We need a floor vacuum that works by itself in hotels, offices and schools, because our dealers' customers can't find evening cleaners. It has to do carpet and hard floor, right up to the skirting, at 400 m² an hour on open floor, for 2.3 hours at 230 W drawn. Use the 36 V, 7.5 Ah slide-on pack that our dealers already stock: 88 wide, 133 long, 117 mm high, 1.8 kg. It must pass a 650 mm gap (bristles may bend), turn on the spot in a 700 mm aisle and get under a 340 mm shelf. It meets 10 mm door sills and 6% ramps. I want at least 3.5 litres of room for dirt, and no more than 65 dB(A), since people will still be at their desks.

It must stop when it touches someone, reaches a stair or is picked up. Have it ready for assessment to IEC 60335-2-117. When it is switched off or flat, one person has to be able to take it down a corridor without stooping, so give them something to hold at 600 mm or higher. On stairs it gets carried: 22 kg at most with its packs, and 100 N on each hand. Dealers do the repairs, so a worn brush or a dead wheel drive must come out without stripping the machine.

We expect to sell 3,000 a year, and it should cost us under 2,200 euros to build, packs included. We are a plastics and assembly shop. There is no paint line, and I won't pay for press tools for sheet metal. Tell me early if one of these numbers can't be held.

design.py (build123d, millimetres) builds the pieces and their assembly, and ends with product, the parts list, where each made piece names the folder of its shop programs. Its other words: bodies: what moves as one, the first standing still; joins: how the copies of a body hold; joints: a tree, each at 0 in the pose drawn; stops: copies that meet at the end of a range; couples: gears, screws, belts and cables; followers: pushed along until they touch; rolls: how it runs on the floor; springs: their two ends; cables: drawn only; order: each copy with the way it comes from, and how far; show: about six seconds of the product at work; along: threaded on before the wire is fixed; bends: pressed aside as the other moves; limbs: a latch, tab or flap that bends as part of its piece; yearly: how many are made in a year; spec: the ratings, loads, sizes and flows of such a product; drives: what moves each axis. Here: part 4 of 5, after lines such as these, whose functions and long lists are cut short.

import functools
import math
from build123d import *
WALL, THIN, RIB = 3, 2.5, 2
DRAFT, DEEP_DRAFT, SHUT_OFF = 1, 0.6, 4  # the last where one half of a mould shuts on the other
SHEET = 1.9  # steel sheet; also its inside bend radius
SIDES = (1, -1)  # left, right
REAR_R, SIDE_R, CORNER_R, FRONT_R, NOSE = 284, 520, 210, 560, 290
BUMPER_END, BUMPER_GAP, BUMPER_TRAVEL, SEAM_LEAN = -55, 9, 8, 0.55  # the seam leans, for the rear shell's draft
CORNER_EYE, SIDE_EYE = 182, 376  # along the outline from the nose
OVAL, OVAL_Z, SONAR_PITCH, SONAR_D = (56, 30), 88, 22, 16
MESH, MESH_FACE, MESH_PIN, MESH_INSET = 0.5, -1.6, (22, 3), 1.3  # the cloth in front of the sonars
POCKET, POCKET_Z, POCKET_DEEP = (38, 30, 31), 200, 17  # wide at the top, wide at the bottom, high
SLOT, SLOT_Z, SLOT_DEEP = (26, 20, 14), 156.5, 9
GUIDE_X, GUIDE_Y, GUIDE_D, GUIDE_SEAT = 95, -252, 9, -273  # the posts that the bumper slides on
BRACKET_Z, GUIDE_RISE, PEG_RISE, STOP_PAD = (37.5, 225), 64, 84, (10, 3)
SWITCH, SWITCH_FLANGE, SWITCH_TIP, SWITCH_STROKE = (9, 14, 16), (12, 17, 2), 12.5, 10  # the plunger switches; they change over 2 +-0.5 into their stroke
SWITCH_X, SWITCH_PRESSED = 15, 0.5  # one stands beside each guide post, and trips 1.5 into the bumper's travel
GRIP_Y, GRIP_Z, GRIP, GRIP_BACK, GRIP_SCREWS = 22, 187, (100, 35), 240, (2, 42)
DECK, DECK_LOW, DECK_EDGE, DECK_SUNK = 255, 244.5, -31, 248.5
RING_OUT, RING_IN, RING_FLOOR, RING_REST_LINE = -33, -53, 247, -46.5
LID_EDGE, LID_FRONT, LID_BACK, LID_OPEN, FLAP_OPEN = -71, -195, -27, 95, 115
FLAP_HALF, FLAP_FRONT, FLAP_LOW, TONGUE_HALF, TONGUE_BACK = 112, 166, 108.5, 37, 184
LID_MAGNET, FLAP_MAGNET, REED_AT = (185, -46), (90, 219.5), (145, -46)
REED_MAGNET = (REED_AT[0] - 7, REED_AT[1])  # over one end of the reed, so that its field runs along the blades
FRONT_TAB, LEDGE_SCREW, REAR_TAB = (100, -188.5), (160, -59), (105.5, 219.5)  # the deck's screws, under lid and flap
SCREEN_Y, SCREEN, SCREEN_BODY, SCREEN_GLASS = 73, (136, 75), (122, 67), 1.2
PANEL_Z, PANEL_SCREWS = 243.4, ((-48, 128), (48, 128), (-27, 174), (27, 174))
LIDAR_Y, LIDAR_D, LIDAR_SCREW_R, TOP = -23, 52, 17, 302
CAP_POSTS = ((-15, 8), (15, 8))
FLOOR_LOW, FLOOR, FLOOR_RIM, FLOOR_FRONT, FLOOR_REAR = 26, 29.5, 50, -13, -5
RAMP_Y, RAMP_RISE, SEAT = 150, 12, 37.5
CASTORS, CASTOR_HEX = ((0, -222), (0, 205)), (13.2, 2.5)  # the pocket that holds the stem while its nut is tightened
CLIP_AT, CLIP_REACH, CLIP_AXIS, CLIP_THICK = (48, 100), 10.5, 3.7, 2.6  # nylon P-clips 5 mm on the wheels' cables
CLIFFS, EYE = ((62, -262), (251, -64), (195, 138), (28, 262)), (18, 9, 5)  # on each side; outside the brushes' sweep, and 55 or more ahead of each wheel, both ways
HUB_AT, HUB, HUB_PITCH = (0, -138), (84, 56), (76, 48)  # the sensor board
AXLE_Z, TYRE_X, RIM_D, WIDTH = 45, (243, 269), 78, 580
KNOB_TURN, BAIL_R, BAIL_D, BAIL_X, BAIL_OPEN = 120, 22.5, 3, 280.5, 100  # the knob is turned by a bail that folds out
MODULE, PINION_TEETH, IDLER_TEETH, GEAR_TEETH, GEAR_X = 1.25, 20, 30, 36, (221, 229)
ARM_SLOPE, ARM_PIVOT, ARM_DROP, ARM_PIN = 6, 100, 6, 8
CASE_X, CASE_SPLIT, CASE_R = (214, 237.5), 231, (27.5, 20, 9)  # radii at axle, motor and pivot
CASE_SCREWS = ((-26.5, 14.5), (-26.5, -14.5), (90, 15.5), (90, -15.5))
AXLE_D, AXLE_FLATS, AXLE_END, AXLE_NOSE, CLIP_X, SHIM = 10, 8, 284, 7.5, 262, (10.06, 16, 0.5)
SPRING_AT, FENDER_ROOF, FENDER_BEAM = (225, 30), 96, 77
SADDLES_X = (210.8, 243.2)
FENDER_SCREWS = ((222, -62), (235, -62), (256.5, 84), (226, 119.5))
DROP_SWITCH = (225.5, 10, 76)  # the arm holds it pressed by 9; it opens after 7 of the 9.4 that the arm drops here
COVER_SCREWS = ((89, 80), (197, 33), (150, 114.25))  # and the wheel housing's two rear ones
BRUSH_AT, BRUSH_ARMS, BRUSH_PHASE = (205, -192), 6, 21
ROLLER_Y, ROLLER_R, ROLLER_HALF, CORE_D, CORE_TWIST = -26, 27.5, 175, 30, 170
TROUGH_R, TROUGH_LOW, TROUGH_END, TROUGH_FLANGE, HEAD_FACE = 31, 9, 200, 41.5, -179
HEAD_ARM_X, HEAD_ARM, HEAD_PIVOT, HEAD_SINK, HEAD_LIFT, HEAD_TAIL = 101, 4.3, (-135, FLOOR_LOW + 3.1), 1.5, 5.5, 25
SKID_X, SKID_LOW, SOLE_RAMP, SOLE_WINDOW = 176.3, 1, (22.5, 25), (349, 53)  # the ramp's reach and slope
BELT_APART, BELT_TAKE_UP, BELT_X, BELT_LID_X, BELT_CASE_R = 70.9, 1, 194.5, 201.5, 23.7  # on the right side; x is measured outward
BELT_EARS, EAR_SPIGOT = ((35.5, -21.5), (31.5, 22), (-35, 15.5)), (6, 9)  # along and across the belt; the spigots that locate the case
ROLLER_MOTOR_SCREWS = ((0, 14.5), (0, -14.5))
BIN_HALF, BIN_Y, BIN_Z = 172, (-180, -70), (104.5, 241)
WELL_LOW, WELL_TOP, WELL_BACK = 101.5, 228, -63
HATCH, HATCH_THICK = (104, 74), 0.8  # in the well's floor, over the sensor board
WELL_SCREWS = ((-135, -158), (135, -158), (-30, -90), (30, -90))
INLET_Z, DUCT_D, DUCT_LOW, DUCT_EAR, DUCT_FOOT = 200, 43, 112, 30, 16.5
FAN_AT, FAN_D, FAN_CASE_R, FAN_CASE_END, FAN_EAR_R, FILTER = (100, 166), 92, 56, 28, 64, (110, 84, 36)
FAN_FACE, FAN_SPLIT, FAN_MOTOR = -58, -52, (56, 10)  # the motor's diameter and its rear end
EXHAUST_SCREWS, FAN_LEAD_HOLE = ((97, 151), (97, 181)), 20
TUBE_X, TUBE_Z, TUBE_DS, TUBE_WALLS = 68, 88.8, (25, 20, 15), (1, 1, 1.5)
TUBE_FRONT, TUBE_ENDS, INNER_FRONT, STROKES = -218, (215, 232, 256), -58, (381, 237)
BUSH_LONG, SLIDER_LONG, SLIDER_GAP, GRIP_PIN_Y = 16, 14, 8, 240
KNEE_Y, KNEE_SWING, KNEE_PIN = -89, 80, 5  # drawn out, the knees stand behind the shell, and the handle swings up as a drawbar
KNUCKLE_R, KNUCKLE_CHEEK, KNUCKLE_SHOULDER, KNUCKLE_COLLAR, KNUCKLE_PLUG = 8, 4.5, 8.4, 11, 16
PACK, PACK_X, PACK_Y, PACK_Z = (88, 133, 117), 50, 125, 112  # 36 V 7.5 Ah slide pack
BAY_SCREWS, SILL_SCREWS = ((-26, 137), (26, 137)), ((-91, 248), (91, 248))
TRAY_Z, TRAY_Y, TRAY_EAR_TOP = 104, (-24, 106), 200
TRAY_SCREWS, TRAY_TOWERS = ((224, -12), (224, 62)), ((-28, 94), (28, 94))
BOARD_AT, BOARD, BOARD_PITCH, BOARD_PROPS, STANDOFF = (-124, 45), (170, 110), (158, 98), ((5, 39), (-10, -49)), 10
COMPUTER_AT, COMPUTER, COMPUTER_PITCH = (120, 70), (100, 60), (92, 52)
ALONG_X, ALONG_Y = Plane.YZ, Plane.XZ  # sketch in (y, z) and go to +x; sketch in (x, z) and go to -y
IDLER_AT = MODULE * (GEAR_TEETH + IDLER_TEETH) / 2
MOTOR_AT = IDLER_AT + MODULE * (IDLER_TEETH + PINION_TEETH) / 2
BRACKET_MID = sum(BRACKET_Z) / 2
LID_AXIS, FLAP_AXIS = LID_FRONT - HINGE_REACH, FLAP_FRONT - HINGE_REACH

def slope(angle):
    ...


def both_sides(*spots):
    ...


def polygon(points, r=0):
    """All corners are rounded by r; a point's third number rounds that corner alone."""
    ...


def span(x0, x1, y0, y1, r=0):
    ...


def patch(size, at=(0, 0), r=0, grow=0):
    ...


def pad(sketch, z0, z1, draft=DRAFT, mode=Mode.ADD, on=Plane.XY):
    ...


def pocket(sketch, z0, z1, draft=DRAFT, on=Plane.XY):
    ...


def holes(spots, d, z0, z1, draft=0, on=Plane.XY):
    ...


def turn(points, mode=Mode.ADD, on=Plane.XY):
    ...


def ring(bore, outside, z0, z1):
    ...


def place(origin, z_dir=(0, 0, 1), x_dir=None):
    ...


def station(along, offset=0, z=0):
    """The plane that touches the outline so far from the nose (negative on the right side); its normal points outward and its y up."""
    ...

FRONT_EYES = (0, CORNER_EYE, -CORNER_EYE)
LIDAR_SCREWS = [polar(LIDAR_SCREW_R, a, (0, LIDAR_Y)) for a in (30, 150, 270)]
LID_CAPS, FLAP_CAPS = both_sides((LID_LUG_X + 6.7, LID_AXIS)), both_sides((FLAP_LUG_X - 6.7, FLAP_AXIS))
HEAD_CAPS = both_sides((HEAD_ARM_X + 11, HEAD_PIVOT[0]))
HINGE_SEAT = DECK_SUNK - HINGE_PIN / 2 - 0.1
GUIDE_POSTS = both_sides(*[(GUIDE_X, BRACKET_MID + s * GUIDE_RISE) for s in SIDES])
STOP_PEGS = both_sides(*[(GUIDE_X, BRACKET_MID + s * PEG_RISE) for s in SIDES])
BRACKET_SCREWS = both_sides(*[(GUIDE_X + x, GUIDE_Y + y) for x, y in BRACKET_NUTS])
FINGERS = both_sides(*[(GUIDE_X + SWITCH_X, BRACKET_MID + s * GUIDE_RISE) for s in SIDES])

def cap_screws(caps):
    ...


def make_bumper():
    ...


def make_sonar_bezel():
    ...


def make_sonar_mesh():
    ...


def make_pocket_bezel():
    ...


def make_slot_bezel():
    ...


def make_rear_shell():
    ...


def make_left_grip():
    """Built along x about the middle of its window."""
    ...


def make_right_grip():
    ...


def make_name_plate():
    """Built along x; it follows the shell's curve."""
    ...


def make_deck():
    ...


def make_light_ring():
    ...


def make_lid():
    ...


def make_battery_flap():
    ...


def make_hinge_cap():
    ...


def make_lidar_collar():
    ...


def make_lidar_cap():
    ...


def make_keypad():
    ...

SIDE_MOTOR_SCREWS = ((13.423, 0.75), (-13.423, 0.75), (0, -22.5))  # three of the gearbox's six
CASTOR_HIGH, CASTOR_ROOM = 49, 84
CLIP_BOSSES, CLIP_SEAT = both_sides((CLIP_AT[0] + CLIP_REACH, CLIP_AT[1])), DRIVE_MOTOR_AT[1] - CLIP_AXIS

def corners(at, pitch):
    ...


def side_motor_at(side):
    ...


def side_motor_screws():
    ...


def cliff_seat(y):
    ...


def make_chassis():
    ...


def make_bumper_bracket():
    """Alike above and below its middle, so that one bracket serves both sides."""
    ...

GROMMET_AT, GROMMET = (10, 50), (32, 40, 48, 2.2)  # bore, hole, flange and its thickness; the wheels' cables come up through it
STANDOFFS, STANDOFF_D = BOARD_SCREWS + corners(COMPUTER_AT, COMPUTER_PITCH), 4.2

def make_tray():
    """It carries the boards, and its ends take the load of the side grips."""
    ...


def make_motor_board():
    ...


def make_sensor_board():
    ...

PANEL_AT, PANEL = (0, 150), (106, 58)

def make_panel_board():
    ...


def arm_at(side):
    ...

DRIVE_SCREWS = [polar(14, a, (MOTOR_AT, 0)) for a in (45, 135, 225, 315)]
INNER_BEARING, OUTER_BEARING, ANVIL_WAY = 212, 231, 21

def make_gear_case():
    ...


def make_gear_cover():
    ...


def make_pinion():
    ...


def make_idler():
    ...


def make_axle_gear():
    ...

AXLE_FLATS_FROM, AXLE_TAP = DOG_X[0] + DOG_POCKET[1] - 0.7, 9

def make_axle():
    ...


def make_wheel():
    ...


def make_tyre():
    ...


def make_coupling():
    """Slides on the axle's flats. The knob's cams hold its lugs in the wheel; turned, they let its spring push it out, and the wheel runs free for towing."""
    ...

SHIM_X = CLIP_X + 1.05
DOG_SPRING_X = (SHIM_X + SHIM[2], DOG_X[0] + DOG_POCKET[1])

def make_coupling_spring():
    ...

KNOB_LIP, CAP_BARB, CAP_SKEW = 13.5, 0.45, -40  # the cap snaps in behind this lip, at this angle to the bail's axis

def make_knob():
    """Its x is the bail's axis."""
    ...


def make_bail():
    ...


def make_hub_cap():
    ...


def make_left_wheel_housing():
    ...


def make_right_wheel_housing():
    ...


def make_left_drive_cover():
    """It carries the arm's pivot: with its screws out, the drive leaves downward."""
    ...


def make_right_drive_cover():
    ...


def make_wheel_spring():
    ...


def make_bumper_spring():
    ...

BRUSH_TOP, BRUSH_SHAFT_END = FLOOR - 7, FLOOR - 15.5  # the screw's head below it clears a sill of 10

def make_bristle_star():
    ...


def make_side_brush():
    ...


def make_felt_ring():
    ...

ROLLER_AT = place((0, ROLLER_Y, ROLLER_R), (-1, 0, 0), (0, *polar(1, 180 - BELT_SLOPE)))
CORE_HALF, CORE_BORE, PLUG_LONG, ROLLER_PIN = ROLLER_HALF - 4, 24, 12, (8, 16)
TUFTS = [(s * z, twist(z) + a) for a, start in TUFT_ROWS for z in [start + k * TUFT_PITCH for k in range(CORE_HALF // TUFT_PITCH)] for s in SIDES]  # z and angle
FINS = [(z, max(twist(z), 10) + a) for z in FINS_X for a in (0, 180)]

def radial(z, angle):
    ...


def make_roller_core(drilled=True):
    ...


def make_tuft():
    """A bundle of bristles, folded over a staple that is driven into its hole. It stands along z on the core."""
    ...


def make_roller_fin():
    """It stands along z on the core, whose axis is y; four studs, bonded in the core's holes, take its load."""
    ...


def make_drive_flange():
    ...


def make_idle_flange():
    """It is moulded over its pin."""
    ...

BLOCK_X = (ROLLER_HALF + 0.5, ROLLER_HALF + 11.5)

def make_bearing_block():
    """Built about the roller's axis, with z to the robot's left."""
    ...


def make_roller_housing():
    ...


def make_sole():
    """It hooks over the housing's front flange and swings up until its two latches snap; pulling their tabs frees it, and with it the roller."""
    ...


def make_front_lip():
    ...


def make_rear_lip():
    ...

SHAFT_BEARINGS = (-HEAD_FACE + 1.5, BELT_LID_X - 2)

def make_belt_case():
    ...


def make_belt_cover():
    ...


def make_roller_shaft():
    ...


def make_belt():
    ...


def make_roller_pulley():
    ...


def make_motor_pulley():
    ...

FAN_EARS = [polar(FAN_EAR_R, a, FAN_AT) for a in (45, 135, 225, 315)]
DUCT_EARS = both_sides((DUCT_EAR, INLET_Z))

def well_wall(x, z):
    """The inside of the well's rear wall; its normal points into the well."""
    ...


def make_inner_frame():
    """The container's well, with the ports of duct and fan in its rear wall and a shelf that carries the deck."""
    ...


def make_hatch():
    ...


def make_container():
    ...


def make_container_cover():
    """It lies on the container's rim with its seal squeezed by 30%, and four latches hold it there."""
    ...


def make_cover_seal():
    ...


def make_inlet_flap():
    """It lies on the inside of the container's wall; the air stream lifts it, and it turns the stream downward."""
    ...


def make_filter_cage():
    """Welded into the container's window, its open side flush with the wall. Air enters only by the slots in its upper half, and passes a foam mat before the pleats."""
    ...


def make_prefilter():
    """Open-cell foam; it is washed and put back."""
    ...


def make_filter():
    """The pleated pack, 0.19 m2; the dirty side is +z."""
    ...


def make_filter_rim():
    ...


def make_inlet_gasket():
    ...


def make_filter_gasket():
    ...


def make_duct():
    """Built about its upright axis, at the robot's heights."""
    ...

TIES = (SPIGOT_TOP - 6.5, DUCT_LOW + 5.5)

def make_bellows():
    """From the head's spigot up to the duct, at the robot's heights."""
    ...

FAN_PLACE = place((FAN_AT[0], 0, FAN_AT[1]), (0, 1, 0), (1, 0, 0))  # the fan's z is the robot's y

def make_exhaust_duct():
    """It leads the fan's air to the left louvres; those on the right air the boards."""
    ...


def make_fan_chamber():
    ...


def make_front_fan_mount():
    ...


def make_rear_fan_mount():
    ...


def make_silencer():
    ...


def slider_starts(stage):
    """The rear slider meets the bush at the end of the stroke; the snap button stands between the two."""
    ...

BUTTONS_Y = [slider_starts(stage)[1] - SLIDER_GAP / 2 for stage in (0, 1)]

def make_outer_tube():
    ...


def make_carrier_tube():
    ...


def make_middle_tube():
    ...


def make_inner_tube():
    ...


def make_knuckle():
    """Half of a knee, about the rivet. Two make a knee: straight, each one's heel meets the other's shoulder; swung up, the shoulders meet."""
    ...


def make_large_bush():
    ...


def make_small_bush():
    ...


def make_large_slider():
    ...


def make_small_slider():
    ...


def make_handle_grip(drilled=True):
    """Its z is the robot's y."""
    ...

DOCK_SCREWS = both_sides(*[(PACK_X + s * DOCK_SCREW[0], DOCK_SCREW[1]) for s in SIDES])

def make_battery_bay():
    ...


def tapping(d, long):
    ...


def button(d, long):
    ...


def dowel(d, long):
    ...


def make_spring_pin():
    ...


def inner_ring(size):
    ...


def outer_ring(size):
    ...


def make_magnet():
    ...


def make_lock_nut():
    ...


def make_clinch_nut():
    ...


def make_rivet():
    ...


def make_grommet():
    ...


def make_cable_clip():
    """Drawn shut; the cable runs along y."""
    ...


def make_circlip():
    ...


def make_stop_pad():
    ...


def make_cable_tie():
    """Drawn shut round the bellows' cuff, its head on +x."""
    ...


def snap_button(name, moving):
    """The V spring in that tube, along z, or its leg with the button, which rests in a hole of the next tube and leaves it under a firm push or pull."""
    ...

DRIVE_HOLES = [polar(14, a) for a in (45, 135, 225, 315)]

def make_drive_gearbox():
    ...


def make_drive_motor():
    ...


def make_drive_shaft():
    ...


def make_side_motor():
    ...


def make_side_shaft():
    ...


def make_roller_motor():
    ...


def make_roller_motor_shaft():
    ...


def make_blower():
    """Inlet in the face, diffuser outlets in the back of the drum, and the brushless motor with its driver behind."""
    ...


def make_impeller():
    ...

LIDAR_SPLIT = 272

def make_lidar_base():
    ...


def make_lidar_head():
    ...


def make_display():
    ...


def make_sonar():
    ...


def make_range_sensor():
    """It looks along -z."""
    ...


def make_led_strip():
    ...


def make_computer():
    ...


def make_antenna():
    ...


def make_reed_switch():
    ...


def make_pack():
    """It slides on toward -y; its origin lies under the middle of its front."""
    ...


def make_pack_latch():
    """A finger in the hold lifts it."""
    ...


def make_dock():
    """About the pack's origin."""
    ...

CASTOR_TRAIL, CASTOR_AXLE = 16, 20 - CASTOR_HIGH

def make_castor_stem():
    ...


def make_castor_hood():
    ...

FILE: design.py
def make_castor_wheel():
    with BuildPart() as wheel:
        turn([(0, 20), (4.8, 20), (4.8, 17), (14.4, 17), (14.4, 20), (18.3, 20), (20, 18), (20, 9.3), (18.3, 7.3), (3.1, 7.3), (3.1, 16.1), (0, 16.1)])
    return wheel.part


def make_switch_case():
    """It snaps into a panel whose face is z = 0."""
    wide, long, deep = SWITCH
    with BuildPart() as case:
        pad(patch(SWITCH), -deep, 0, 0)
        pad(patch(SWITCH_FLANGE, r=1), 0, SWITCH_FLANGE[2], 0)
        for s in SIDES:  # its two wings
            edge = s * long / 2
            pocket(span(edge - s * 0.8, edge - s * 1.8, -11, 0) + span(edge - s, edge, -1, 0), -wide, wide, 0, ALONG_X)
            pad(polygon([(edge, -SHEET - 0.05), (edge + s * 0.6, -SHEET - 0.05), (edge, -7)]), -wide / 2, wide / 2, 0, on=ALONG_X)
        holes([(0, 0)], 5.1, SWITCH_FLANGE[2], -SWITCH_STROKE - 1)
        pocket(patch((4.6, 8)), -deep, 3.5 - deep, 0)  # three-way socket: common, normally closed, normally open
    return case.part


def make_switch_plunger():
    with BuildPart() as plunger:
        turn([(0, -0.5), (2.5, -0.5), (2.5, SWITCH_TIP - 0.8), (1.7, SWITCH_TIP), (0, SWITCH_TIP)])
    return plunger.part


# ---------------------------------------------------------------- places
UP, DOWN, LEFT, RIGHT, BACK, FRONT = (0, 0, 1), (0, 0, -1), (1, 0, 0), (-1, 0, 0), (0, 1, 0), (0, -1, 0)
HERE = Location()
ARMS = [arm_at(s) for s in SIDES]
FLIP = Rot(180, 0, 0)
BRACKETS = [Pos(s * GUIDE_X, GUIDE_Y, BRACKET_MID) * Rot(0, 90 - 90 * s, 0) for s in SIDES]
BUMPER_SWITCHES = [place((x, GUIDE_Y, z), FRONT, LEFT) for x, z in FINGERS]
DROP_SWITCHES = [place((s * DROP_SWITCH[0], *DROP_SWITCH[1:]), DOWN, BACK) for s in SIDES]
SWITCHES = BUMPER_SWITCHES + DROP_SWITCHES
PRESSED = [SWITCH_PRESSED] * 4 + [SWITCH_TIP - DROP_SWITCH[2] + AXLE_Z + CASE_R[0] - 0.05] * 2
DRIVE_MOTORS = [arm * Pos(MOTOR_AT, 0, CASE_X[0]) for arm in ARMS]
BRUSHES = [Pos(s * BRUSH_AT[0], BRUSH_AT[1], 0) * Rot(0, 0, 90 - s * (90 - BRUSH_PHASE)) for s in SIDES]
CASTOR_PLACES = [Pos(x, y, CASTOR_HIGH) * Rot(0, 0, 90) for x, y in CASTORS]
ROLLER_MOTOR = ROLLER_AT * Pos(BELT_APART, 0, -HEAD_FACE)
OVALS = [station(s, 0, OVAL_Z).location for s in FRONT_EYES] + [station(s * SIDE_EYE, 0, OVAL_Z).location * Rot(0, 0, 90) for s in SIDES]
POCKETS = [station(s, 0, POCKET_Z).location for s in FRONT_EYES]
SLOTS = [station(s * SIDE_EYE, 0, SLOT_Z).location for s in SIDES]
EYES = [at * Pos(0, size[2] * 0.275 - 1.2, -deep - RIB) * FLIP for places, size, deep in ((POCKETS, POCKET, POCKET_DEEP), (SLOTS, SLOT, SLOT_DEEP)) for at in places]
CLIFF_EYES = [Pos(x, y, cliff_seat(y)) for x, y in both_sides(*CLIFFS)]
PACKS = [Pos(s * PACK_X, PACK_Y, PACK_Z) for s in SIDES]
BIN_WALL = Plane((FAN_AT[0], BIN_Y[1] - (BIN_Z[1] - FAN_AT[1]) * slope(DEEP_DRAFT), FAN_AT[1]), x_dir=LEFT, z_dir=(0, -1, slope(DEEP_DRAFT))).location
BOARD_Z = TRAY_Z + STANDOFF
KNEES = [Pos(s * TUBE_X, KNEE_Y, TUBE_Z) for s in SIDES]
ANTENNAS = both_sides((150, 50))


def standing(spots, z):
    return [Pos(x, y, z) for x, y in spots]


def hanging(spots, z):
    return [Pos(x, y, z) * FLIP for x, y in spots]


def on_tubes(y):
    return [place((s * TUBE_X, y, TUBE_Z), BACK, LEFT) for s in SIDES]


def on_arms(z, *spots):
    return [arm * Pos(x, y, z) for arm in ARMS for x, y in spots or [(0, 0)]]


def copies(places, piece):
    return [at * piece for at in places]


if __name__ == "__main__":
    screw, long_screw, short_screw, small_screw = tapping(3.5, 13), tapping(3.5, 16), tapping(3.5, 9.5), tapping(2.9, 9.5)
    assembly = Compound(children=[
        HERE * make_chassis(),  # Chassis-1
        HERE * make_inner_frame(),  # Inner frame-1
        Pos(*HUB_AT, BIN_Z[0] - HATCH_THICK - 0.1) * make_hatch(),  # Hatch-1
        HERE * make_rear_shell(),  # Rear shell-1
        Pos(0, GRIP_Y, GRIP_Z) * make_left_grip(),  # Left grip-1
        Pos(0, GRIP_Y, GRIP_Z) * make_right_grip(),  # Right grip-1
        *copies([Rot(0, 0, 90 - s * (90 - math.degrees(GRIP_Y / REAR_R))) for s in SIDES], make_name_plate()),  # Name plate
        HERE * make_deck(),  # Deck-1
        HERE * make_light_ring(),  # Light ring-1
        HERE * make_led_strip(),  # LED strip-1
        HERE * make_lid(),  # Lid-1
        HERE * make_battery_flap(),  # Battery flap-1
        *copies(standing(LID_CAPS + FLAP_CAPS, HINGE_SEAT) + standing(HEAD_CAPS, FLOOR_LOW), make_hinge_cap()),  # Hinge cap
        *copies(standing(both_sides(LID_MAGNET), DECK - WALL - 1.9) + standing(both_sides(FLAP_MAGNET), DECK - WALL - 3), make_magnet()),  # Lid magnet
        *copies(standing(both_sides(LID_MAGNET), DECK_SUNK - 1.7) + standing(both_sides(FLAP_MAGNET), RING_FLOOR - 1.3), make_magnet()),  # Catch magnet
        Pos(*REED_AT, DECK_SUNK - WALL) * FLIP * make_reed_switch(),  # Reed switch-1
        Pos(*REED_MAGNET, DECK - WALL - 1.9) * make_magnet(),  # Reed magnet-1
        HERE * make_lidar_collar(),  # Lidar collar-1
        HERE * make_lidar_cap(),  # Lidar cap-1
        Pos(0, LIDAR_Y) * make_lidar_base(),  # Lidar base-1
        Pos(0, LIDAR_Y) * make_lidar_head(),  # Lidar head-1
        Pos(0, SCREEN_Y, DECK) * make_display(),  # Display-1
        HERE * make_keypad(),  # Keypad-1
        Pos(*PANEL_AT, PANEL_Z) * make_panel_board(),  # Panel board-1
        *copies(hanging(ANTENNAS, DECK - WALL), make_antenna()),  # Antenna
        HERE * make_bumper(),  # Bumper-1
        *copies(OVALS, make_sonar_bezel()),  # Sonar bezel
        *copies(OVALS, make_sonar()),  # Sonar
        *copies([at * Pos(0, 0, MESH_FACE - MESH) for at in OVALS], make_sonar_mesh()),  # Sonar mesh
        *copies(POCKETS, make_pocket_bezel()),  # Pocket bezel
        *copies(SLOTS, make_slot_bezel()),  # Slot bezel
        *copies(EYES, make_range_sensor()),  # Range sensor
        *copies(CLIFF_EYES, make_range_sensor()),  # Cliff sensor
        *copies(BRACKETS, make_bumper_bracket()),  # Bumper bracket
        *copies(standing(BRACKET_SCREWS, BRACKET_Z[0] + SHEET) + hanging(BRACKET_SCREWS, BRACKET_Z[1] - SHEET), make_clinch_nut()),  # Bracket nut
        *copies([place((x, GUIDE_SEAT, z), BACK) for x, z in GUIDE_POSTS], make_bumper_spring()),  # Bumper spring
        *copies([place((x, GUIDE_Y + SHEET, z), BACK) for x, z in GUIDE_POSTS], ring(4.3, 12, 0, 1)),  # Guide washer
        *copies([place((x, GUIDE_Y + SHEET + 1, z), BACK) for x, z in GUIDE_POSTS], screw),  # Guide screw
        *copies(SWITCHES, make_switch_case()),  # Switch case
        *copies([at * Pos(0, 0, -pressed) for at, pressed in zip(SWITCHES, PRESSED)], make_switch_plunger()),  # Switch plunger
        *copies([place((x, GUIDE_Y, z), BACK) for x, z in STOP_PEGS], make_stop_pad()),  # Stop pad
        *copies(ARMS, make_gear_case()),  # Gear case
        *copies(ARMS, make_gear_cover()),  # Gear cover
        *copies(DRIVE_MOTORS, make_drive_gearbox()),  # Drive gearbox
        *copies(DRIVE_MOTORS, make_drive_motor()),  # Drive motor
        *copies(DRIVE_MOTORS, make_drive_shaft()),  # Drive shaft
        *copies(on_arms(0, (MOTOR_AT, 0)), make_pinion()),  # Pinion
        *copies([at * Rot(0, 0, 180 / IDLER_TEETH) for at in on_arms(0, (IDLER_AT, 0))], make_idler()),  # Idler
        *copies(on_arms(CASE_X[0] + 1.5, (IDLER_AT, 0)), dowel(6, 20)),  # Idler pin
        *copies(on_arms(SADDLES_X[0] - 4, (ARM_PIVOT, 0)), dowel(ARM_PIN, 40)),  # Arm pin
        *copies(ARMS, make_axle_gear()),  # Axle gear
        *copies(ARMS, make_axle()),  # Axle
        *copies(on_arms(INNER_BEARING) + on_arms(OUTER_BEARING), outer_ring("6000")),  # Axle bearing outer ring
        *copies(on_arms(INNER_BEARING) + on_arms(OUTER_BEARING), inner_ring("6000")),  # Axle bearing inner ring
        *copies(ARMS, make_wheel()),  # Wheel
        *copies(ARMS, make_tyre()),  # Tyre
        *copies([at * Rot(0, 0, 45) for at in on_arms(CLIP_X + 0.05)], make_circlip()),  # Circlip
        *copies(ARMS, make_coupling()),  # Coupling
        *copies(on_arms(SHIM_X), ring(*SHIM[:2], 0, SHIM[2])),  # Shim ring
        *copies(on_arms(DOG_SPRING_X[0]), make_coupling_spring()),  # Coupling spring
        *copies(ARMS, make_knob()),  # Knob
        *copies(on_arms(BAIL_X), make_bail()),  # Bail
        *copies([arm * Rot(0, 0, CAP_SKEW) for arm in ARMS], make_hub_cap()),  # Hub cap
        *copies(on_arms(AXLE_END), ring(4.3, 12, 0, 1)),  # Axle washer
        *copies(on_arms(AXLE_END + 1), button(4, 8)),  # Axle screw
        *copies(on_arms(CASE_X[0] + THIN, *DRIVE_SCREWS), button(3, 8)),  # Drive screw
        *copies(on_arms(CASE_X[1], *CASE_SCREWS), long_screw),  # Case screw

        *copies(standing(both_sides(SPRING_AT), AXLE_Z + CASE_R[0]), make_wheel_spring()),  # Wheel spring
        HERE * make_left_wheel_housing(),  # Left wheel housing-1
        HERE * make_right_wheel_housing(),  # Right wheel housing-1
        HERE * make_left_drive_cover(),  # Left drive cover-1
        HERE * make_right_drive_cover(),  # Right drive cover-1
        *copies([Pos(s * CLIP_AT[0], CLIP_AT[1], CLIP_SEAT) * Rot(0, 0, 90 - 90 * s) for s in SIDES], make_cable_clip()),  # Cable clip
        *copies(standing(CLIP_BOSSES, CLIP_SEAT + CLIP_THICK), screw),  # Clip screw
        *copies(CASTOR_PLACES, make_castor_stem()),  # Castor stem
        *copies(CASTOR_PLACES, make_castor_hood()),  # Castor hood
        *copies([at * Pos(CASTOR_TRAIL, 0, CASTOR_AXLE) * Rot(90 * s, 0, 0) for at in CASTOR_PLACES for s in SIDES], make_castor_wheel()),  # Castor wheel
        *copies(standing(CASTORS, CASTOR_HIGH + FLOOR - FLOOR_LOW), ring(8.4, 16, 0, 1.6)),  # Castor washer
        *copies(standing(CASTORS, CASTOR_HIGH + FLOOR - FLOOR_LOW + 1.6), make_lock_nut()),  # Castor nut
        *copies([side_motor_at(s) for s in SIDES], make_side_motor()),  # Side motor
        *copies([at * Pos(0, 0, FLOOR) * FLIP for at in BRUSHES], make_side_shaft()),  # Side shaft
        *copies(BRUSHES, make_side_brush()),  # Side brush
        *copies(BRUSHES, make_bristle_star()),  # Bristle star
        *copies(hanging(both_sides(BRUSH_AT), BRUSH_SHAFT_END - RIB), button(3, 8)),  # Brush screw
        *copies(hanging(side_motor_screws(), FLOOR_LOW), button(3, 6)),  # Side motor screw
        *copies([*hanging(both_sides(BRUSH_AT), FLOOR_LOW), ROLLER_AT * Pos(0, 0, -HEAD_FACE - WALL)], make_felt_ring()),  # Felt ring
        HERE * make_roller_housing(),  # Roller housing-1
        HERE * make_sole(),  # Sole-1
        Pos(0, ROLLER_Y - SOLE_WINDOW[1] / 2, TROUGH_LOW) * Rot(0, 0, 180) * make_front_lip(),  # Front lip-1
        Pos(0, ROLLER_Y + SOLE_WINDOW[1] / 2, TROUGH_LOW) * make_rear_lip(),  # Rear lip-1
        ROLLER_AT * make_belt_case(),  # Belt case-1
        ROLLER_AT * make_belt_cover(),  # Belt cover-1
        ROLLER_MOTOR * make_roller_motor(),  # Roller motor-1
        ROLLER_MOTOR * make_roller_motor_shaft(),  # Roller motor shaft-1
        ROLLER_AT * Pos(BELT_APART, 0) * make_motor_pulley(),  # Motor pulley-1
        ROLLER_AT * make_roller_pulley(),  # Roller pulley-1
        ROLLER_AT * make_belt(),  # Belt-1
        ROLLER_AT * make_roller_shaft(),  # Roller shaft-1
        *copies([ROLLER_AT * Pos(0, 0, z) for z in (SHAFT_BEARINGS[0], -BLOCK_X[0] - 8.5)], outer_ring("608")),  # Roller bearing outer ring
        *copies([ROLLER_AT * Pos(0, 0, z) for z in (SHAFT_BEARINGS[0], -BLOCK_X[0] - 8.5)], inner_ring("608")),  # Roller bearing inner ring
        ROLLER_AT * Pos(0, 0, SHAFT_BEARINGS[1]) * outer_ring("626"),  # Pulley bearing outer ring-1
        ROLLER_AT * Pos(0, 0, SHAFT_BEARINGS[1]) * inner_ring("626"),  # Pulley bearing inner ring-1
        ROLLER_AT * make_roller_core(),  # Roller core-1
        *copies([ROLLER_AT * radial(*at).location for at in TUFTS], make_tuft()),  # Tuft
        *copies([ROLLER_AT * radial(*at).location for at in FINS], make_roller_fin()),  # Roller fin
        ROLLER_AT * Pos(0, 0, CORE_HALF) * make_drive_flange(),  # Drive flange-1
        ROLLER_AT * Pos(0, 0, -CORE_HALF) * FLIP * make_idle_flange(),  # Idle flange-1
        ROLLER_AT * Pos(0, 0, -CORE_HALF - 14) * dowel(*ROLLER_PIN),  # Roller pin-1
        place((0, ROLLER_Y, ROLLER_R), LEFT, BACK) * make_bearing_block(),  # Bearing block-1
        *copies([ROLLER_MOTOR * Pos(x, y, WALL) for x, y in ROLLER_MOTOR_SCREWS], button(4, 8)),  # Roller motor screw
        *copies([ROLLER_AT * Pos(x, y, BELT_LID_X + THIN) for x, y in BELT_EARS], tapping(2.9, 25)),  # Belt case screw
        Pos(0, ROLLER_Y) * make_bellows(),  # Bellows-1
        *copies([Pos(0, ROLLER_Y, z) * Rot(0, 0, a) for z, a in zip(TIES, (0, 90))], make_cable_tie()),  # Cable tie
        Pos(0, ROLLER_Y) * make_duct(),  # Duct-1
        HERE * make_container(),  # Container-1
        HERE * make_container_cover(),  # Container cover-1
        HERE * make_cover_seal(),  # Cover seal-1
        HERE * make_inlet_flap(),  # Inlet flap-1
        BIN_WALL * make_filter_cage(),  # Filter cage-1
        BIN_WALL * Pos(0, 0, FILTER[2]) * make_prefilter(),  # Prefilter-1
        BIN_WALL * make_filter(),  # Filter-1
        BIN_WALL * make_filter_rim(),  # Filter rim-1
        well_wall(0, INLET_Z).location * make_inlet_gasket(),  # Inlet gasket-1
        well_wall(*FAN_AT).location * make_filter_gasket(),  # Filter gasket-1
        FAN_PLACE * make_blower(),  # Blower-1
        FAN_PLACE * make_impeller(),  # Impeller-1
        FAN_PLACE * make_front_fan_mount(),  # Front fan mount-1
        FAN_PLACE * make_rear_fan_mount(),  # Rear fan mount-1
        FAN_PLACE * Pos(0, 0, FAN_FACE + 34) * make_silencer(),  # Silencer-1
        FAN_PLACE * make_fan_chamber(),  # Fan chamber-1
        HERE * make_exhaust_duct(),  # Exhaust duct-1
        *copies([place((x, FAN_CASE_END + RIB, z), BACK) for x, z in EXHAUST_SCREWS], small_screw),  # Exhaust screw
        *copies([place((x, FAN_SPLIT + WALL, z), BACK) for x, z in FAN_EARS], screw),  # Fan screw
        *copies([place((x, ROLLER_Y - DUCT_FOOT + WALL, z), BACK) for x, z in DUCT_EARS], screw),  # Duct screw
        *copies(on_tubes(TUBE_FRONT), make_outer_tube()),  # Outer tube
        *copies(on_tubes(TUBE_FRONT), make_carrier_tube()),  # Carrier tube
        *copies(KNEES + [knee * Rot(0, 0, 180) for knee in KNEES], make_knuckle()),  # Knuckle
        *copies([knee * place((KNUCKLE_CHEEK, 0, 0), LEFT) for knee in KNEES], make_rivet()),  # Knee rivet
        *copies(on_tubes(KNEE_Y + KNUCKLE_COLLAR), make_middle_tube()),  # Middle tube
        *copies(on_tubes(INNER_FRONT), make_inner_tube()),  # Inner tube
        *copies(on_tubes(TUBE_ENDS[0] - BUSH_LONG), make_large_bush()),  # Large bush
        *copies(on_tubes(TUBE_ENDS[1] - BUSH_LONG), make_small_bush()),  # Small bush
        *copies([at for y in slider_starts(0) for at in on_tubes(y)], make_large_slider()),  # Large slider
        *copies([at for y in slider_starts(1) for at in on_tubes(y)], make_small_slider()),  # Small slider
        *copies(on_tubes(BUTTONS_Y[0]), snap_button("Carrier", False)),  # Large snap spring
        *copies(on_tubes(BUTTONS_Y[0]), snap_button("Carrier", True)),  # Large snap button
        *copies(on_tubes(BUTTONS_Y[1]), snap_button("Inner", False)),  # Small snap spring
        *copies(on_tubes(BUTTONS_Y[1]), snap_button("Inner", True)),  # Small snap button
        place((0, 0, TUBE_Z), BACK, LEFT) * make_handle_grip(),  # Handle grip-1
        *copies(standing(both_sides((TUBE_X, GRIP_PIN_Y)), TUBE_Z - 10), make_spring_pin()),  # Handle pin
        HERE * make_battery_bay(),  # Battery bay-1
        *copies(PACKS, make_dock()),  # Dock
        *copies(PACKS, make_pack()),  # Pack
        *copies(PACKS, make_pack_latch()),  # Pack latch
        HERE * make_tray(),  # Tray-1
        Pos(*GROMMET_AT, TRAY_Z) * make_grommet(),  # Grommet-1
        *copies(standing(STANDOFFS, TRAY_Z), ring(3, STANDOFF_D, 0, STANDOFF)),  # Standoff
        *copies([place((s * (GRIP_BACK - SHEET), y, GRIP_Z), (-s, 0, 0)) for s in SIDES for y in GRIP_SCREWS], make_clinch_nut()),  # Clinch nut
        Pos(*BOARD_AT, BOARD_Z) * make_motor_board(),  # Motor board-1
        Pos(*COMPUTER_AT, BOARD_Z) * make_computer(),  # Computer-1
        Pos(*HUB_AT, SEAT) * make_sensor_board(),  # Sensor board-1
        *copies(standing(STANDOFFS, BOARD_Z + 1.6), button(3, 6)),  # Board screw
        *copies(standing(corners(HUB_AT, HUB_PITCH), SEAT + 1.6), small_screw),  # Sensor board screw
        *copies(hanging(PANEL_SCREWS, PANEL_Z), small_screw),  # Panel screw
        *copies(hanging(cap_screws(LID_CAPS + FLAP_CAPS), HINGE_SEAT - WALL) + hanging(cap_screws(HEAD_CAPS), FLOOR_LOW - WALL), small_screw),  # Hinge screw
        *copies(standing(DOCK_SCREWS, PACK_Z + THIN), small_screw),  # Dock screw
        *copies(hanging(LIDAR_SCREWS, DECK - WALL), button(3, 8)),  # Lidar screw
        *copies(hanging(CAP_POSTS, DECK - WALL), tapping(2.9, 45)),  # Lidar cap screw
        *copies([place((s * (GRIP_BACK + WALL), y, GRIP_Z), (s, 0, 0)) for s in SIDES for y in GRIP_SCREWS], button(4, 8)),  # Grip screw
        *copies(hanging(BRACKET_SCREWS, FLOOR_LOW), button(4, 16)),  # Lower bracket screw
        *copies(standing(BRACKET_SCREWS, WELL_TOP), button(4, 8)),  # Upper bracket screw
        *copies(standing(both_sides(*TRAY_SCREWS) + list(TRAY_TOWERS), TRAY_Z + SHEET), short_screw),  # Tray screw
        *copies(hanging(both_sides(*FENDER_SCREWS[:2]), FLOOR_LOW), screw),  # Wheel housing screw
        *copies(hanging(both_sides(*COVER_SCREWS, *FENDER_SCREWS[2:]), FLOOR_LOW - WALL), long_screw),  # Drive cover screw
        *copies(standing(WELL_SCREWS, WELL_LOW - 0.5), screw),  # Frame screw
        *copies(standing(BAY_SCREWS, WELL_LOW + WALL), screw),  # Bay screw
        *copies(standing(SILL_SCREWS, FLAP_LOW - 1), long_screw),  # Sill screw
        *copies(standing(both_sides(FRONT_TAB, REAR_TAB), RING_FLOOR) + standing(both_sides(LEDGE_SCREW), DECK_SUNK), screw),  # Deck screw
    ])


# ---------------------------------------------------------------- the product
BLACK, GLOSS, GREY, INNER = "#26272a plastic", "#0e0e10 plastic", "#85878b plastic", "#3a3c40 plastic"
NAMES = ("left", "right")


def made(name, material, finish, **more):
    return {name: {"folder": name.lower().replace(" ", "_"), "material": material, "finish": finish, **more}}


def standard(size, *names):
    return {name: {"bought": size} for name in names}


def unit(name, sold_as, material, finish, grams, **more):
    return {name: {"bought": sold_as, "material": material, "finish": finish, "grams": grams, **more}}


def thread(d, pitch, start, end, male=False):
    return {"male": male, "d": d, "pitch": pitch, "from": list(start), "to": list(end)}


def tapped(d, pitch, spots, z0, z1):
    return [thread(d, pitch, (*at, z0), (*at, z1)) for at in spots]


def these(name, *numbers):
    return [f"{name}-{k}" for k in numbers]


def every(name, count, first=1):
    return these(name, *range(first, first + count))


def one(k, *names):
    return [f"{name}-{k}" for name in names]


def at(location, *point):
    return [round(v, 2) for v in (location * Pos(*point or (0, 0, 0))).position]


def way(location, *direction):
    return [round(v, 4) for v in (location * Pos(*direction)).position - location.position]


def hinge(name, on, point, axis, **more):
    return {"name": name, "type": "hinge", "on": on, "moves": name, "at": list(point), "axis": list(axis), **more}


def slide(name, on, point, axis, end, start=0, **more):
    return {"name": name, "type": "slide", "on": on, "moves": name, "at": list(point), "axis": list(axis), "range": [start, end], **more}


def stop(joint, value, *between):
    return {"joint": joint, "at": value, "between": list(between)}


def put(names, side=UP, travel=40, **more):
    return {"put": [names] if isinstance(names, str) else names, "from": list(side), "travel": travel, **more}


def led(names, *moves, **more):
    """Put in by several straight moves, given from the place outward."""
    return {"put": [names] if isinstance(names, str) else names, "path": [list(move) for move in moves], **more}


def first(*names):
    return {"put": list(names)}


def group(name, *steps):
    return {"group": name, "steps": list(steps)}


DRIVE_UNIT = "planetary gear motor 36 mm, 24 V, 200 rpm, 0.9 N m, encoder"
SIDE_UNIT = "gear motor 37 mm, 24 V, 200 rpm, 0.18 N m, tapped shaft"
ROLLER_UNIT = "brushed DC motor 42 mm, 24 V, 4000 rpm, 0.1 N m, 42 W, two-way socket"
BLOWER_UNIT = "brushless suction motor 92 mm with blower and driver, 36 V, 170 W, 19 kPa, 16 L/s"
LIDAR_UNIT = "scanning lidar with brushless motor, 360 degrees, 25 m, 5 V, 10 Hz"
CASTOR_UNIT = "machine castor with two 40 mm wheels and an M8 stem, 25 kg"
SWITCH_UNIT = "snap-in plunger switch with three-way socket, changeover contact, 10 mm stroke, 2 N, 30 V 1 A"
PACK_UNIT = "lithium-ion battery pack 36 V 7.5 Ah, slide-on, with sprung latch, protection circuit and thermistor"
FILTER_UNIT = "pleated EPA filter cassette 110 x 84 x 36 with a foamed rim"
EYE_UNIT = "time-of-flight range sensor module, 5 V, I2C with a stored address"

PIECES = {k: v for entry in (
    made("Chassis", "PA6-GF30 V0", BLACK), made("Inner frame", "PA6-GF30", INNER), made("Rear shell", "ABS", GREY),
    made("Left grip", "ABS", "#606266 plastic"), made("Right grip", "ABS", "#606266 plastic"),
    made("Name plate", "ABS", "#c9cbce plastic"), made("Deck", "PC-ABS", GLOSS), made("Light ring", "acrylic", "#1e96ff plastic"),
    made("Lid", "PC-ABS", GLOSS), made("Battery flap", "PC-ABS", GLOSS),
    made("Hinge cap", "PA6-GF30", BLACK), made("Lidar collar", "PA6-GF30", GREY), made("Lidar cap", "PA6-GF30", GREY), made("Keypad", "silicone", "#2c2c2e rubber"),
    made("Bumper", "PC-ABS", BLACK), made("Sonar bezel", "PC-ABS", GLOSS), made("Sonar mesh", "fabric", "#161618 fabric"),
    made("Pocket bezel", "PC-ABS", GLOSS), made("Slot bezel", "PC-ABS", GLOSS),
    made("Bumper bracket", "galvanised steel DX51D", "zinc steel"), made("Coupling spring", "spring steel", "steel"),
    made("Bumper spring", "spring steel", "steel"), made("Wheel spring", "spring steel", "steel"), made("Tray", "galvanised steel DX51D", "zinc steel"),
    made("Gear case", "PA6-GF30", BLACK), made("Gear cover", "PA6-GF30", BLACK), made("Pinion", "sintered steel", "steel"),
    made("Idler", "acetal (POM)", "white plastic"), made("Axle gear", "sintered steel", "steel"),
    made("Axle", "steel C45", "blackened steel", threads=tapped(4, 0.7, [(0, 0)], AXLE_END, AXLE_END - AXLE_TAP)),
    made("Wheel", "PA6-GF30", INNER), made("Tyre", "TPU", "#303032 rubber"),
    made("Coupling", "sintered steel", "steel"), made("Knob", "PA6-GF30", GREY), made("Bail", "stainless steel 304", "stainless steel"),
    made("Hub cap", "ABS", "#f7dc14 plastic"),
    made("Left wheel housing", "PA6-GF30", INNER), made("Right wheel housing", "PA6-GF30", INNER), made("Left drive cover", "PA6-GF30", BLACK),
    made("Right drive cover", "PA6-GF30", BLACK), made("Side brush", "TPU", "#141414 rubber"), made("Felt ring", "felt", "grey felt"),
    made("Roller housing", "ABS", INNER), made("Sole", "ABS", INNER), made("Front lip", "rubber EPDM", "black rubber"),
    made("Rear lip", "rubber EPDM", "black rubber"), made("Belt case", "PA6-GF30", BLACK), made("Belt cover", "PA6-GF30", BLACK),
    made("Motor pulley", "sintered steel", "steel"), made("Roller pulley", "acetal (POM)", "white plastic"),
    made("Roller shaft", "free-cutting steel 11SMnPb30", "blackened steel"),
    made("Roller core", "ABS", "#a6a8ab plastic"), made("Roller fin", "TPU", "#2a2a2c rubber"), made("Drive flange", "ABS", "#a6a8ab plastic"),
    made("Idle flange", "ABS", "#a6a8ab plastic"), made("Bearing block", "PA6-GF30", "#f7dc14 plastic"),
    made("Bellows", "rubber EPDM", "black rubber"), made("Duct", "PP", INNER), made("Container", "PP", "#9a9da1 plastic"),
    made("Container cover", "PP", "#f7dc14 plastic"), made("Inlet flap", "rubber EPDM", "black rubber"), made("Filter cage", "PP", "#9a9da1 plastic"),
    made("Prefilter", "foam", "grey foam"), made("Exhaust duct", "PP", INNER),
    made("Inlet gasket", "foam", "black foam"), made("Filter gasket", "foam", "black foam"), made("Front fan mount", "rubber EPDM", "black rubber"),
    made("Rear fan mount", "rubber EPDM", "black rubber"),
    made("Silencer", "foam", "grey foam"), made("Fan chamber", "PP", INNER), made("Hatch", "PP", INNER),
    made("Outer tube", "stainless steel 304", "stainless steel"), made("Carrier tube", "aluminium 6063-T6", "aluminium"), made("Knuckle", "zinc", "zinc"),
    made("Middle tube", "aluminium 6063-T6", "aluminium"), made("Inner tube", "aluminium 6063-T6", "aluminium"),
    made("Large bush", "PA6", "black plastic"), made("Small bush", "PA6", "black plastic"), made("Large slider", "PA6", "white plastic"),
    made("Small slider", "PA6", "white plastic"),
    made("Handle grip", "PA6-GF30", BLACK), made("Battery bay", "PA6-GF30 V0", INNER), made("Motor board", "FR4", "green"),
    made("Sensor board", "FR4", "green"), made("Panel board", "FR4", "green"),
    unit("Drive gearbox", DRIVE_UNIT, "steel and zinc", "steel", 182, threads=tapped(3, 0.5, DRIVE_HOLES, 0, -7)),
    unit("Drive motor", DRIVE_UNIT, "zinc steel", "grey zinc steel", 227), unit("Drive shaft", DRIVE_UNIT, "steel C45", "steel", 11),
    unit("Side motor", SIDE_UNIT, "steel", "zinc steel", 153, threads=tapped(3, 0.5, SIDE_MOTOR_SCREWS, 0, -3)),
    unit("Side shaft", SIDE_UNIT, "steel", "steel", 5, threads=tapped(3, 0.5, [(0, 0)], FLOOR - BRUSH_SHAFT_END, FLOOR - BRUSH_SHAFT_END - 8)),
    unit("Roller motor", ROLLER_UNIT, "steel", "zinc steel", 320, threads=tapped(4, 0.7, ROLLER_MOTOR_SCREWS, 0, -6)),
    unit("Roller motor shaft", ROLLER_UNIT, "steel", "steel", 4),
    unit("Blower", BLOWER_UNIT, "steel", "zinc steel", 560), unit("Impeller", BLOWER_UNIT, "aluminium", "aluminium", 30),
    unit("Lidar base", LIDAR_UNIT, "PC", GLOSS, 70, threads=tapped(3, 0.5, [(x, y - LIDAR_Y) for x, y in LIDAR_SCREWS], DECK, DECK + 6)),
    unit("Lidar head", LIDAR_UNIT, "PC", GLOSS, 45),
    unit("Castor stem", CASTOR_UNIT, "zinc steel", "zinc steel", 15, threads=[thread(8, 1.25, (0, 0, 0), (0, 0, 15), True)]),
    unit("Castor hood", CASTOR_UNIT, "PA6", "black plastic", 17), unit("Castor wheel", CASTOR_UNIT, "PA6", "black plastic", 9),
    unit("Switch case", SWITCH_UNIT, "PBT", "black plastic", 3), unit("Switch plunger", SWITCH_UNIT, "PBT", "white plastic", 0.4),
    unit("Shim ring", "shim ring 10 x 16 x 0.5, steel, DIN 988", "steel strip, cold rolled", "steel", 0.48),
    unit("Cable tie", "cable tie 3.6 x 200, nylon, 180 N", "pa66", "natural white nylon", 0.96, flexible=True),
    *[unit(f"{size} snap {part}", f"spring clip with a 5 mm snap button, for {d} mm tube", "spring steel", "zinc steel", 1.2, flexible=True)
      for size, d in zip(("Large", "Small"), TUBE_DS[1:]) for part in ("spring", "button")],
    unit("Belt", "timing belt round-tooth 3 mm, 6 wide, endless, 225 long, 75 teeth", "rubber", "black rubber", 3, flexible=True),
    unit("Circlip", "shaft circlip DIN 471 10 x 1, groove 9.6 x 1.1", "spring steel", "blackened spring steel", 0.4, flexible=True),
    *[unit(name, "large or penny washer ISO7093 M4, 12 x 1, zinc steel", "mild steel", "zinc steel", 0.8) for name in ("Guide washer", "Axle washer")],
    unit("Bristle star", "tied star of 12 nylon bristle tufts, 258 mm", "PA6", "#262626 plastic", 6),
    unit("Tuft", "stapled tuft of nylon bristles, 2.5 x 15", "PA6", "#141414 plastic", 0.1),
    unit("Filter", FILTER_UNIT, "paper", "white", 40), unit("Filter rim", FILTER_UNIT, "foam", "black foam", 30),
    unit("Cover seal", "endless sponge rubber seal, 3.6 x 4, 850 long", "foam", "black foam", 5),
    unit("Pack", PACK_UNIT, "ABS", "#1c1c1e plastic", 1793), unit("Pack latch", PACK_UNIT, "ABS", "#f7dc14 plastic", 7),
    unit("Dock", "blade socket for slide-on packs, 4 poles, 30 A", "PA6", "black plastic", 14),
    unit("Computer", "navigation computer module with Wi-Fi, LTE and heat sink, 5 V 10 W", "aluminium", "#2f5d3a paint", 130),
    unit("Antenna", "self-adhesive film antenna 70 x 16", "PET", "black plastic", 2),
    unit("Display", "5 inch TFT display with cover glass, 5 V", "glass", "#34363a plastic", 85),
    unit("LED strip", "self-adhesive zigzag RGB LED strip, bends in its plane, 5 V, 6 wide, 1.3 m", "silicone", "white plastic", 20),
    unit("Sonar", "ultrasonic sensor pair 40 kHz on its board, 5 V, serial bus with a stored address", "aluminium", "#1a1a1c paint", 10),
    unit("Range sensor", EYE_UNIT, "PC", "black plastic", 2), unit("Cliff sensor", EYE_UNIT, "PC", "black plastic", 2),
    unit("Handle pin", "slotted spring pin ISO 8752 3 x 20, heavy duty, 6.32 kN", "spring steel", "oiled spring steel", 0.66, flexible=True),
    unit("Grommet", "rubber grommet for a 40 mm hole, 40 x 32, 2 mm panel", "rubber", "black rubber", 6.9, flexible=True),
    unit("Cable clip", "nylon P-clip 5 mm, 10 wide, M4, black", "PA6", "black plastic", 0.6, flexible=True),
    unit("Reed switch", "self-adhesive reed switch 16 x 5", "ABS", "black plastic", 1),
    standard("BEARING 6000", "Axle bearing outer ring", "Axle bearing inner ring"), standard("BEARING 608", "Roller bearing outer ring", "Roller bearing inner ring"),
    standard("BEARING 626", "Pulley bearing outer ring", "Pulley bearing inner ring"),
    standard("TAPPING 3.5x13", "Guide screw", "Clip screw", "Fan screw", "Duct screw", "Wheel housing screw", "Frame screw", "Bay screw", "Deck screw"),
    standard("TAPPING 3.5x9.5", "Tray screw"),
    standard("TAPPING 3.5x16", "Sill screw", "Case screw", "Drive cover screw"), standard("TAPPING 2.9x25", "Belt case screw"),
    standard("TAPPING 2.9x45", "Lidar cap screw"),
    standard("TAPPING 2.9x9.5", "Exhaust screw", "Sensor board screw", "Panel screw", "Hinge screw", "Dock screw"),
    # machine screws go in with thread lock; the side brushes', which come out with these wear parts, go in dry
    # the grips' and the lidar's, which touch ABS and PC, have a dry nylon patch instead
    standard("ISO7380 M3x8", "Drive screw", "Brush screw", "Lidar screw"), standard("ISO7380 M3x6", "Side motor screw", "Board screw"),
    standard("ISO7380 M4x8", "Axle screw", "Roller motor screw", "Grip screw", "Upper bracket screw"),
    standard("ISO7380 M4x16", "Lower bracket screw"), standard("RIVET 5x9", "Knee rivet"),
    standard("FOOT 10x3", "Stop pad"), standard("ISO7089 M8", "Castor washer"), standard("ISO7040 M8", "Castor nut"),
    standard("STANDOFF M3x10", "Standoff"), standard("CLINCH M4", "Clinch nut", "Bracket nut"),
    standard("ISO2338 6x20", "Idler pin"), standard("ISO2338 8x40", "Arm pin"), standard("ISO2338 8x16", "Roller pin"),
    standard("MAGNET 6x3", "Lid magnet", "Catch magnet", "Reed magnet"),
) for k, v in entry.items()}

BODIES = {
    "frame": ["Chassis-1"],
    "bumper": ["Bumper-1", *every("Sonar bezel", 5), *every("Sonar", 5), *every("Sonar mesh", 5), *every("Pocket bezel", 3), *every("Slot bezel", 2),
               *every("Range sensor", 5), *every("Guide washer", 4), *every("Guide screw", 4)],
    "lid": ["Lid-1", "Reed magnet-1", *these("Lid magnet", 1, 2)],
    "battery flap": ["Battery flap-1", *these("Lid magnet", 3, 4)],
    "lidar": ["Lidar head-1"],
    "fan": ["Impeller-1"],
    "head": [*one(1, "Roller housing", "Sole", "Front lip", "Rear lip", "Belt case", "Belt cover", "Belt", "Roller motor", "Bearing block", "Pulley bearing outer ring"),
             "Felt ring-3", *every("Roller bearing outer ring", 2),
             *every("Roller motor screw", 2), *every("Belt case screw", 3)],
    "roller": [*one(1, "Roller core", "Drive flange", "Idle flange", "Roller pin", "Roller shaft", "Roller pulley", "Pulley bearing inner ring"),
               *every("Roller bearing inner ring", 2), *every("Tuft", len(TUFTS)), *every("Roller fin", 6)],
    "roller motor": one(1, "Roller motor shaft", "Motor pulley"),
    "container": one(1, "Container", "Container cover", "Cover seal", "Inlet flap", "Filter cage", "Prefilter", "Filter", "Filter rim"),
    "handle carrier": [*every("Carrier tube", 2), *every("Large slider", 4), *every("Large snap spring", 2), *every("Knuckle", 2), *every("Knee rivet", 2)],
    "drawbar": [*every("Middle tube", 2), *every("Small bush", 2), *every("Knuckle", 2, 3)],
    "handle": ["Handle grip-1", *every("Inner tube", 2), *every("Small slider", 4), *every("Small snap spring", 2), *every("Handle pin", 2)],
}
JOINTS = [
    slide("bumper", "frame", (0, GUIDE_Y, BRACKET_MID), BACK, BUMPER_TRAVEL),
    hinge("lid", "frame", (0, LID_AXIS, DECK_SUNK), LEFT, range=[0, LID_OPEN]),
    hinge("battery flap", "frame", (0, FLAP_AXIS, DECK_SUNK), LEFT, range=[0, FLAP_OPEN]),
    hinge("lidar", "frame", (0, LIDAR_Y, LIDAR_SPLIT), UP),
    hinge("fan", "frame", (FAN_AT[0], FAN_FACE + 30, FAN_AT[1]), BACK),
    hinge("head", "frame", (0, *HEAD_PIVOT), LEFT, range=[-HEAD_SINK, HEAD_LIFT], holds_by="load", lifted=True),  # it floats on the floor, and sinks to its stop when the robot is lifted
    hinge("roller", "head", at(ROLLER_AT), LEFT),
    hinge("roller motor", "head", at(ROLLER_MOTOR), LEFT),
    slide("container", "frame", (0, sum(BIN_Y) / 2, BIN_Z[0]), UP, 170, after={"lid": LID_OPEN}, comes_out=True, holds_by="hand"),
    slide("handle carrier", "frame", (TUBE_X, 0, TUBE_Z), BACK, STROKES[0], holds_by=["Large snap button-1", "Outer tube-1"]),
    hinge("drawbar", "handle carrier", at(KNEES[0]), LEFT, range=[0, KNEE_SWING], after={"handle carrier": STROKES[0]}, holds_by="hand"),
    slide("handle", "drawbar", (TUBE_X, 0, TUBE_Z), BACK, STROKES[1], holds_by=["Small snap button-1", "Middle tube-1"]),
]
STOPS = [stop("bumper", 0, "Guide washer-1", "Bumper bracket-1"), stop("bumper", BUMPER_TRAVEL, "Bumper-1", "Stop pad-1"),
         *[stop(joint, v, name, "Deck-1") for joint, name, v in (("lid", "Lid-1", 0), ("lid", "Lid-1", LID_OPEN), ("battery flap", "Battery flap-1", 0),
                 ("battery flap", "Battery flap-1", FLAP_OPEN))],
         stop("head", -HEAD_SINK, "Roller housing-1", "Chassis-1"), stop("head", HEAD_LIFT, "Roller housing-1", "Chassis-1"),
         stop("handle carrier", 0, "Carrier tube-1", "Chassis-1"), stop("handle carrier", STROKES[0], "Large slider-3", "Large bush-1"),
         *[stop("drawbar", v, "Knuckle-3", "Knuckle-1") for v in (0, KNEE_SWING)],
         stop("handle", 0, "Handle grip-1", "Middle tube-1"), stop("handle", STROKES[1], "Small slider-3", "Small bush-1")]
COUPLES = [{"follows": "roller motor", "drive": "roller", "between": ["Motor pulley-1", "Roller pulley-1"], "belt": "Belt-1"}]
DRIVES = [{"joint": "roller", "by": one(1, "Roller motor", "Roller motor shaft"), "rated": 0.27, "peak": 0.4, "speed": 8400},
          {"joint": "fan", "by": one(1, "Blower", "Impeller"), "rated": 0.035, "peak": 0.055, "speed": 240000},
          {"joint": "lidar", "by": one(1, "Lidar base", "Lidar head"), "rated": 0.003, "peak": 0.008, "speed": 3600}]

SPRINGS = [{"copy": f"Bumper spring-{k}", "from": ["frame", [x, GUIDE_Y, z]], "to": ["bumper", [x, GUIDE_SEAT, z]]} for k, (x, z) in enumerate(GUIDE_POSTS, 1)]
FOLLOWERS, ROLLING = [], []
BRACKET_OF = these("Bumper bracket", 1, 1, 2, 2)


def bracket_nuts(k):
    return 2 * k - 1, 2 * k, 2 * k + 3, 2 * k + 4


JOINS = [[a, b, how] for how, pairs in {
    "glue": [*[(a, "Bumper-1") for a in every("Sonar bezel", 5) + every("Pocket bezel", 3) + every("Slot bezel", 2)],
             *zip(every("Range sensor", 5), every("Pocket bezel", 3) + every("Slot bezel", 2)),
             *[(a, "Chassis-1") for a in every("Cliff sensor", 8) + every("Felt ring", 2)], ("Felt ring-3", "Roller housing-1"), *zip(every("Stop pad", 4), BRACKET_OF),
             *[(a, "Rear shell-1") for a in every("Name plate", 2)],
             *[(a, "Deck-1") for a in one(1, "Light ring", "LED strip", "Display", "Reed switch") + every("Antenna", 2) + every("Catch magnet", 4)],
             *zip(every("Sonar mesh", 5), every("Sonar bezel", 5)), *zip(every("Sonar", 5), every("Sonar bezel", 5)), ("Reed magnet-1", "Lid-1"),
             ("Motor pulley-1", "Roller motor shaft-1"),
             *zip(every("Lid magnet", 4), ["Lid-1"] * 2 + ["Battery flap-1"] * 2),
             *[(a, "Roller core-1") for a in every("Roller fin", 6) + one(1, "Drive flange", "Idle flange")],
             ("Inlet gasket-1", "Inner frame-1"), ("Filter gasket-1", "Inner frame-1"),
             *zip(every("Large bush", 2), every("Outer tube", 2)), *zip(every("Small bush", 2), every("Middle tube", 2)),
             *zip(every("Large slider", 4), every("Carrier tube", 2) * 2), *zip(every("Knuckle", 4), every("Carrier tube", 2) + every("Middle tube", 2)),
             *zip(every("Small slider", 4), every("Inner tube", 2) * 2)],
    "press": [*[(a, "Tray-1") for a in every("Standoff", len(STANDOFFS)) + every("Clinch nut", 4)], *[(a, "Handle grip-1") for a in every("Handle pin", 2)],
              *[(f"Bracket nut-{n}", f"Bumper bracket-{k}") for k in (1, 2) for n in bracket_nuts(k)],
              *[(a, "Roller core-1") for a in every("Tuft", len(TUFTS))], ("Front lip-1", "Sole-1"), ("Rear lip-1", "Sole-1"),
              *zip(every("Roller bearing outer ring", 2), one(1, "Belt case", "Bearing block")),
              *zip(every("Roller bearing inner ring", 2), one(1, "Roller shaft", "Roller pin")),
              ("Pulley bearing outer ring-1", "Belt cover-1"), ("Pulley bearing inner ring-1", "Roller shaft-1"), ("Filter rim-1", "Filter cage-1"),
              ("Cover seal-1", "Container cover-1"),
              ("Bellows-1", "Duct-1"), ("Silencer-1", "Fan chamber-1"), ("Front fan mount-1", "Blower-1"), ("Rear fan mount-1", "Blower-1"),
              ("Rear fan mount-1", "Fan chamber-1")],
    "snap": [*zip(every("Switch case", 6), BRACKET_OF + one(1, "Left wheel housing", "Right wheel housing")), ("Sole-1", "Roller housing-1"),
             ("Container cover-1", "Container-1"), ("Inlet flap-1", "Container-1")],
    "clamp": [*[(a, "Bellows-1") for a in every("Cable tie", 2)],
              *zip(every("Large snap spring", 2), every("Carrier tube", 2)), *zip(every("Small snap spring", 2), every("Inner tube", 2))],  # they wedge in the bore
    "weld": [("Filter cage-1", "Container-1")],
    "overmould": [("Idle flange-1", "Roller pin-1")],
    "rests": [("Hatch-1", "Inner frame-1")],
}.items() for a, b in pairs]


def drive_module(k, side):
    """The steps that build one wheel's swing arm."""
    out, inward = (side, 0, 0), (-side, 0, 0)
    bearing = lambda n: one(n, "Axle bearing outer ring", "Axle bearing inner ring")
    return [group(f"wheel {k}", first(f"Wheel-{k}"), put(f"Tyre-{k}", out, in_place="poured")),  # injection-moulded over the wheel
            group(f"drive {k}", first(f"Gear case-{k}"), put(bearing(k), out), put(one(k, "Idler pin", "Arm pin"), out, 50),
                  put(one(k, "Drive gearbox", "Drive motor", "Drive shaft"), inward),
                  put(every("Drive screw", 4, 4 * k - 3), out), put(f"Pinion-{k}", out), put(f"Idler-{k}", out), put(f"Axle gear-{k}", out),
                  put(f"Axle-{k}", out), put(bearing(k + 2), out, 60), put(f"Gear cover-{k}", out, 65), put(every("Case screw", 4, 4 * k - 3), out),
                  put(f"@wheel {k}", out, 55), put(f"Circlip-{k}", out),
                  *[put(f"{name}-{k}", out) for name in ("Shim ring", "Coupling spring", "Coupling", "Knob", "Axle washer", "Axle screw", "Bail", "Hub cap")]),
            group(f"housing {k}", first(f"{NAMES[k - 1].title()} wheel housing-1"), put(one(k + 4, "Switch case", "Switch plunger"), DOWN, 70))]
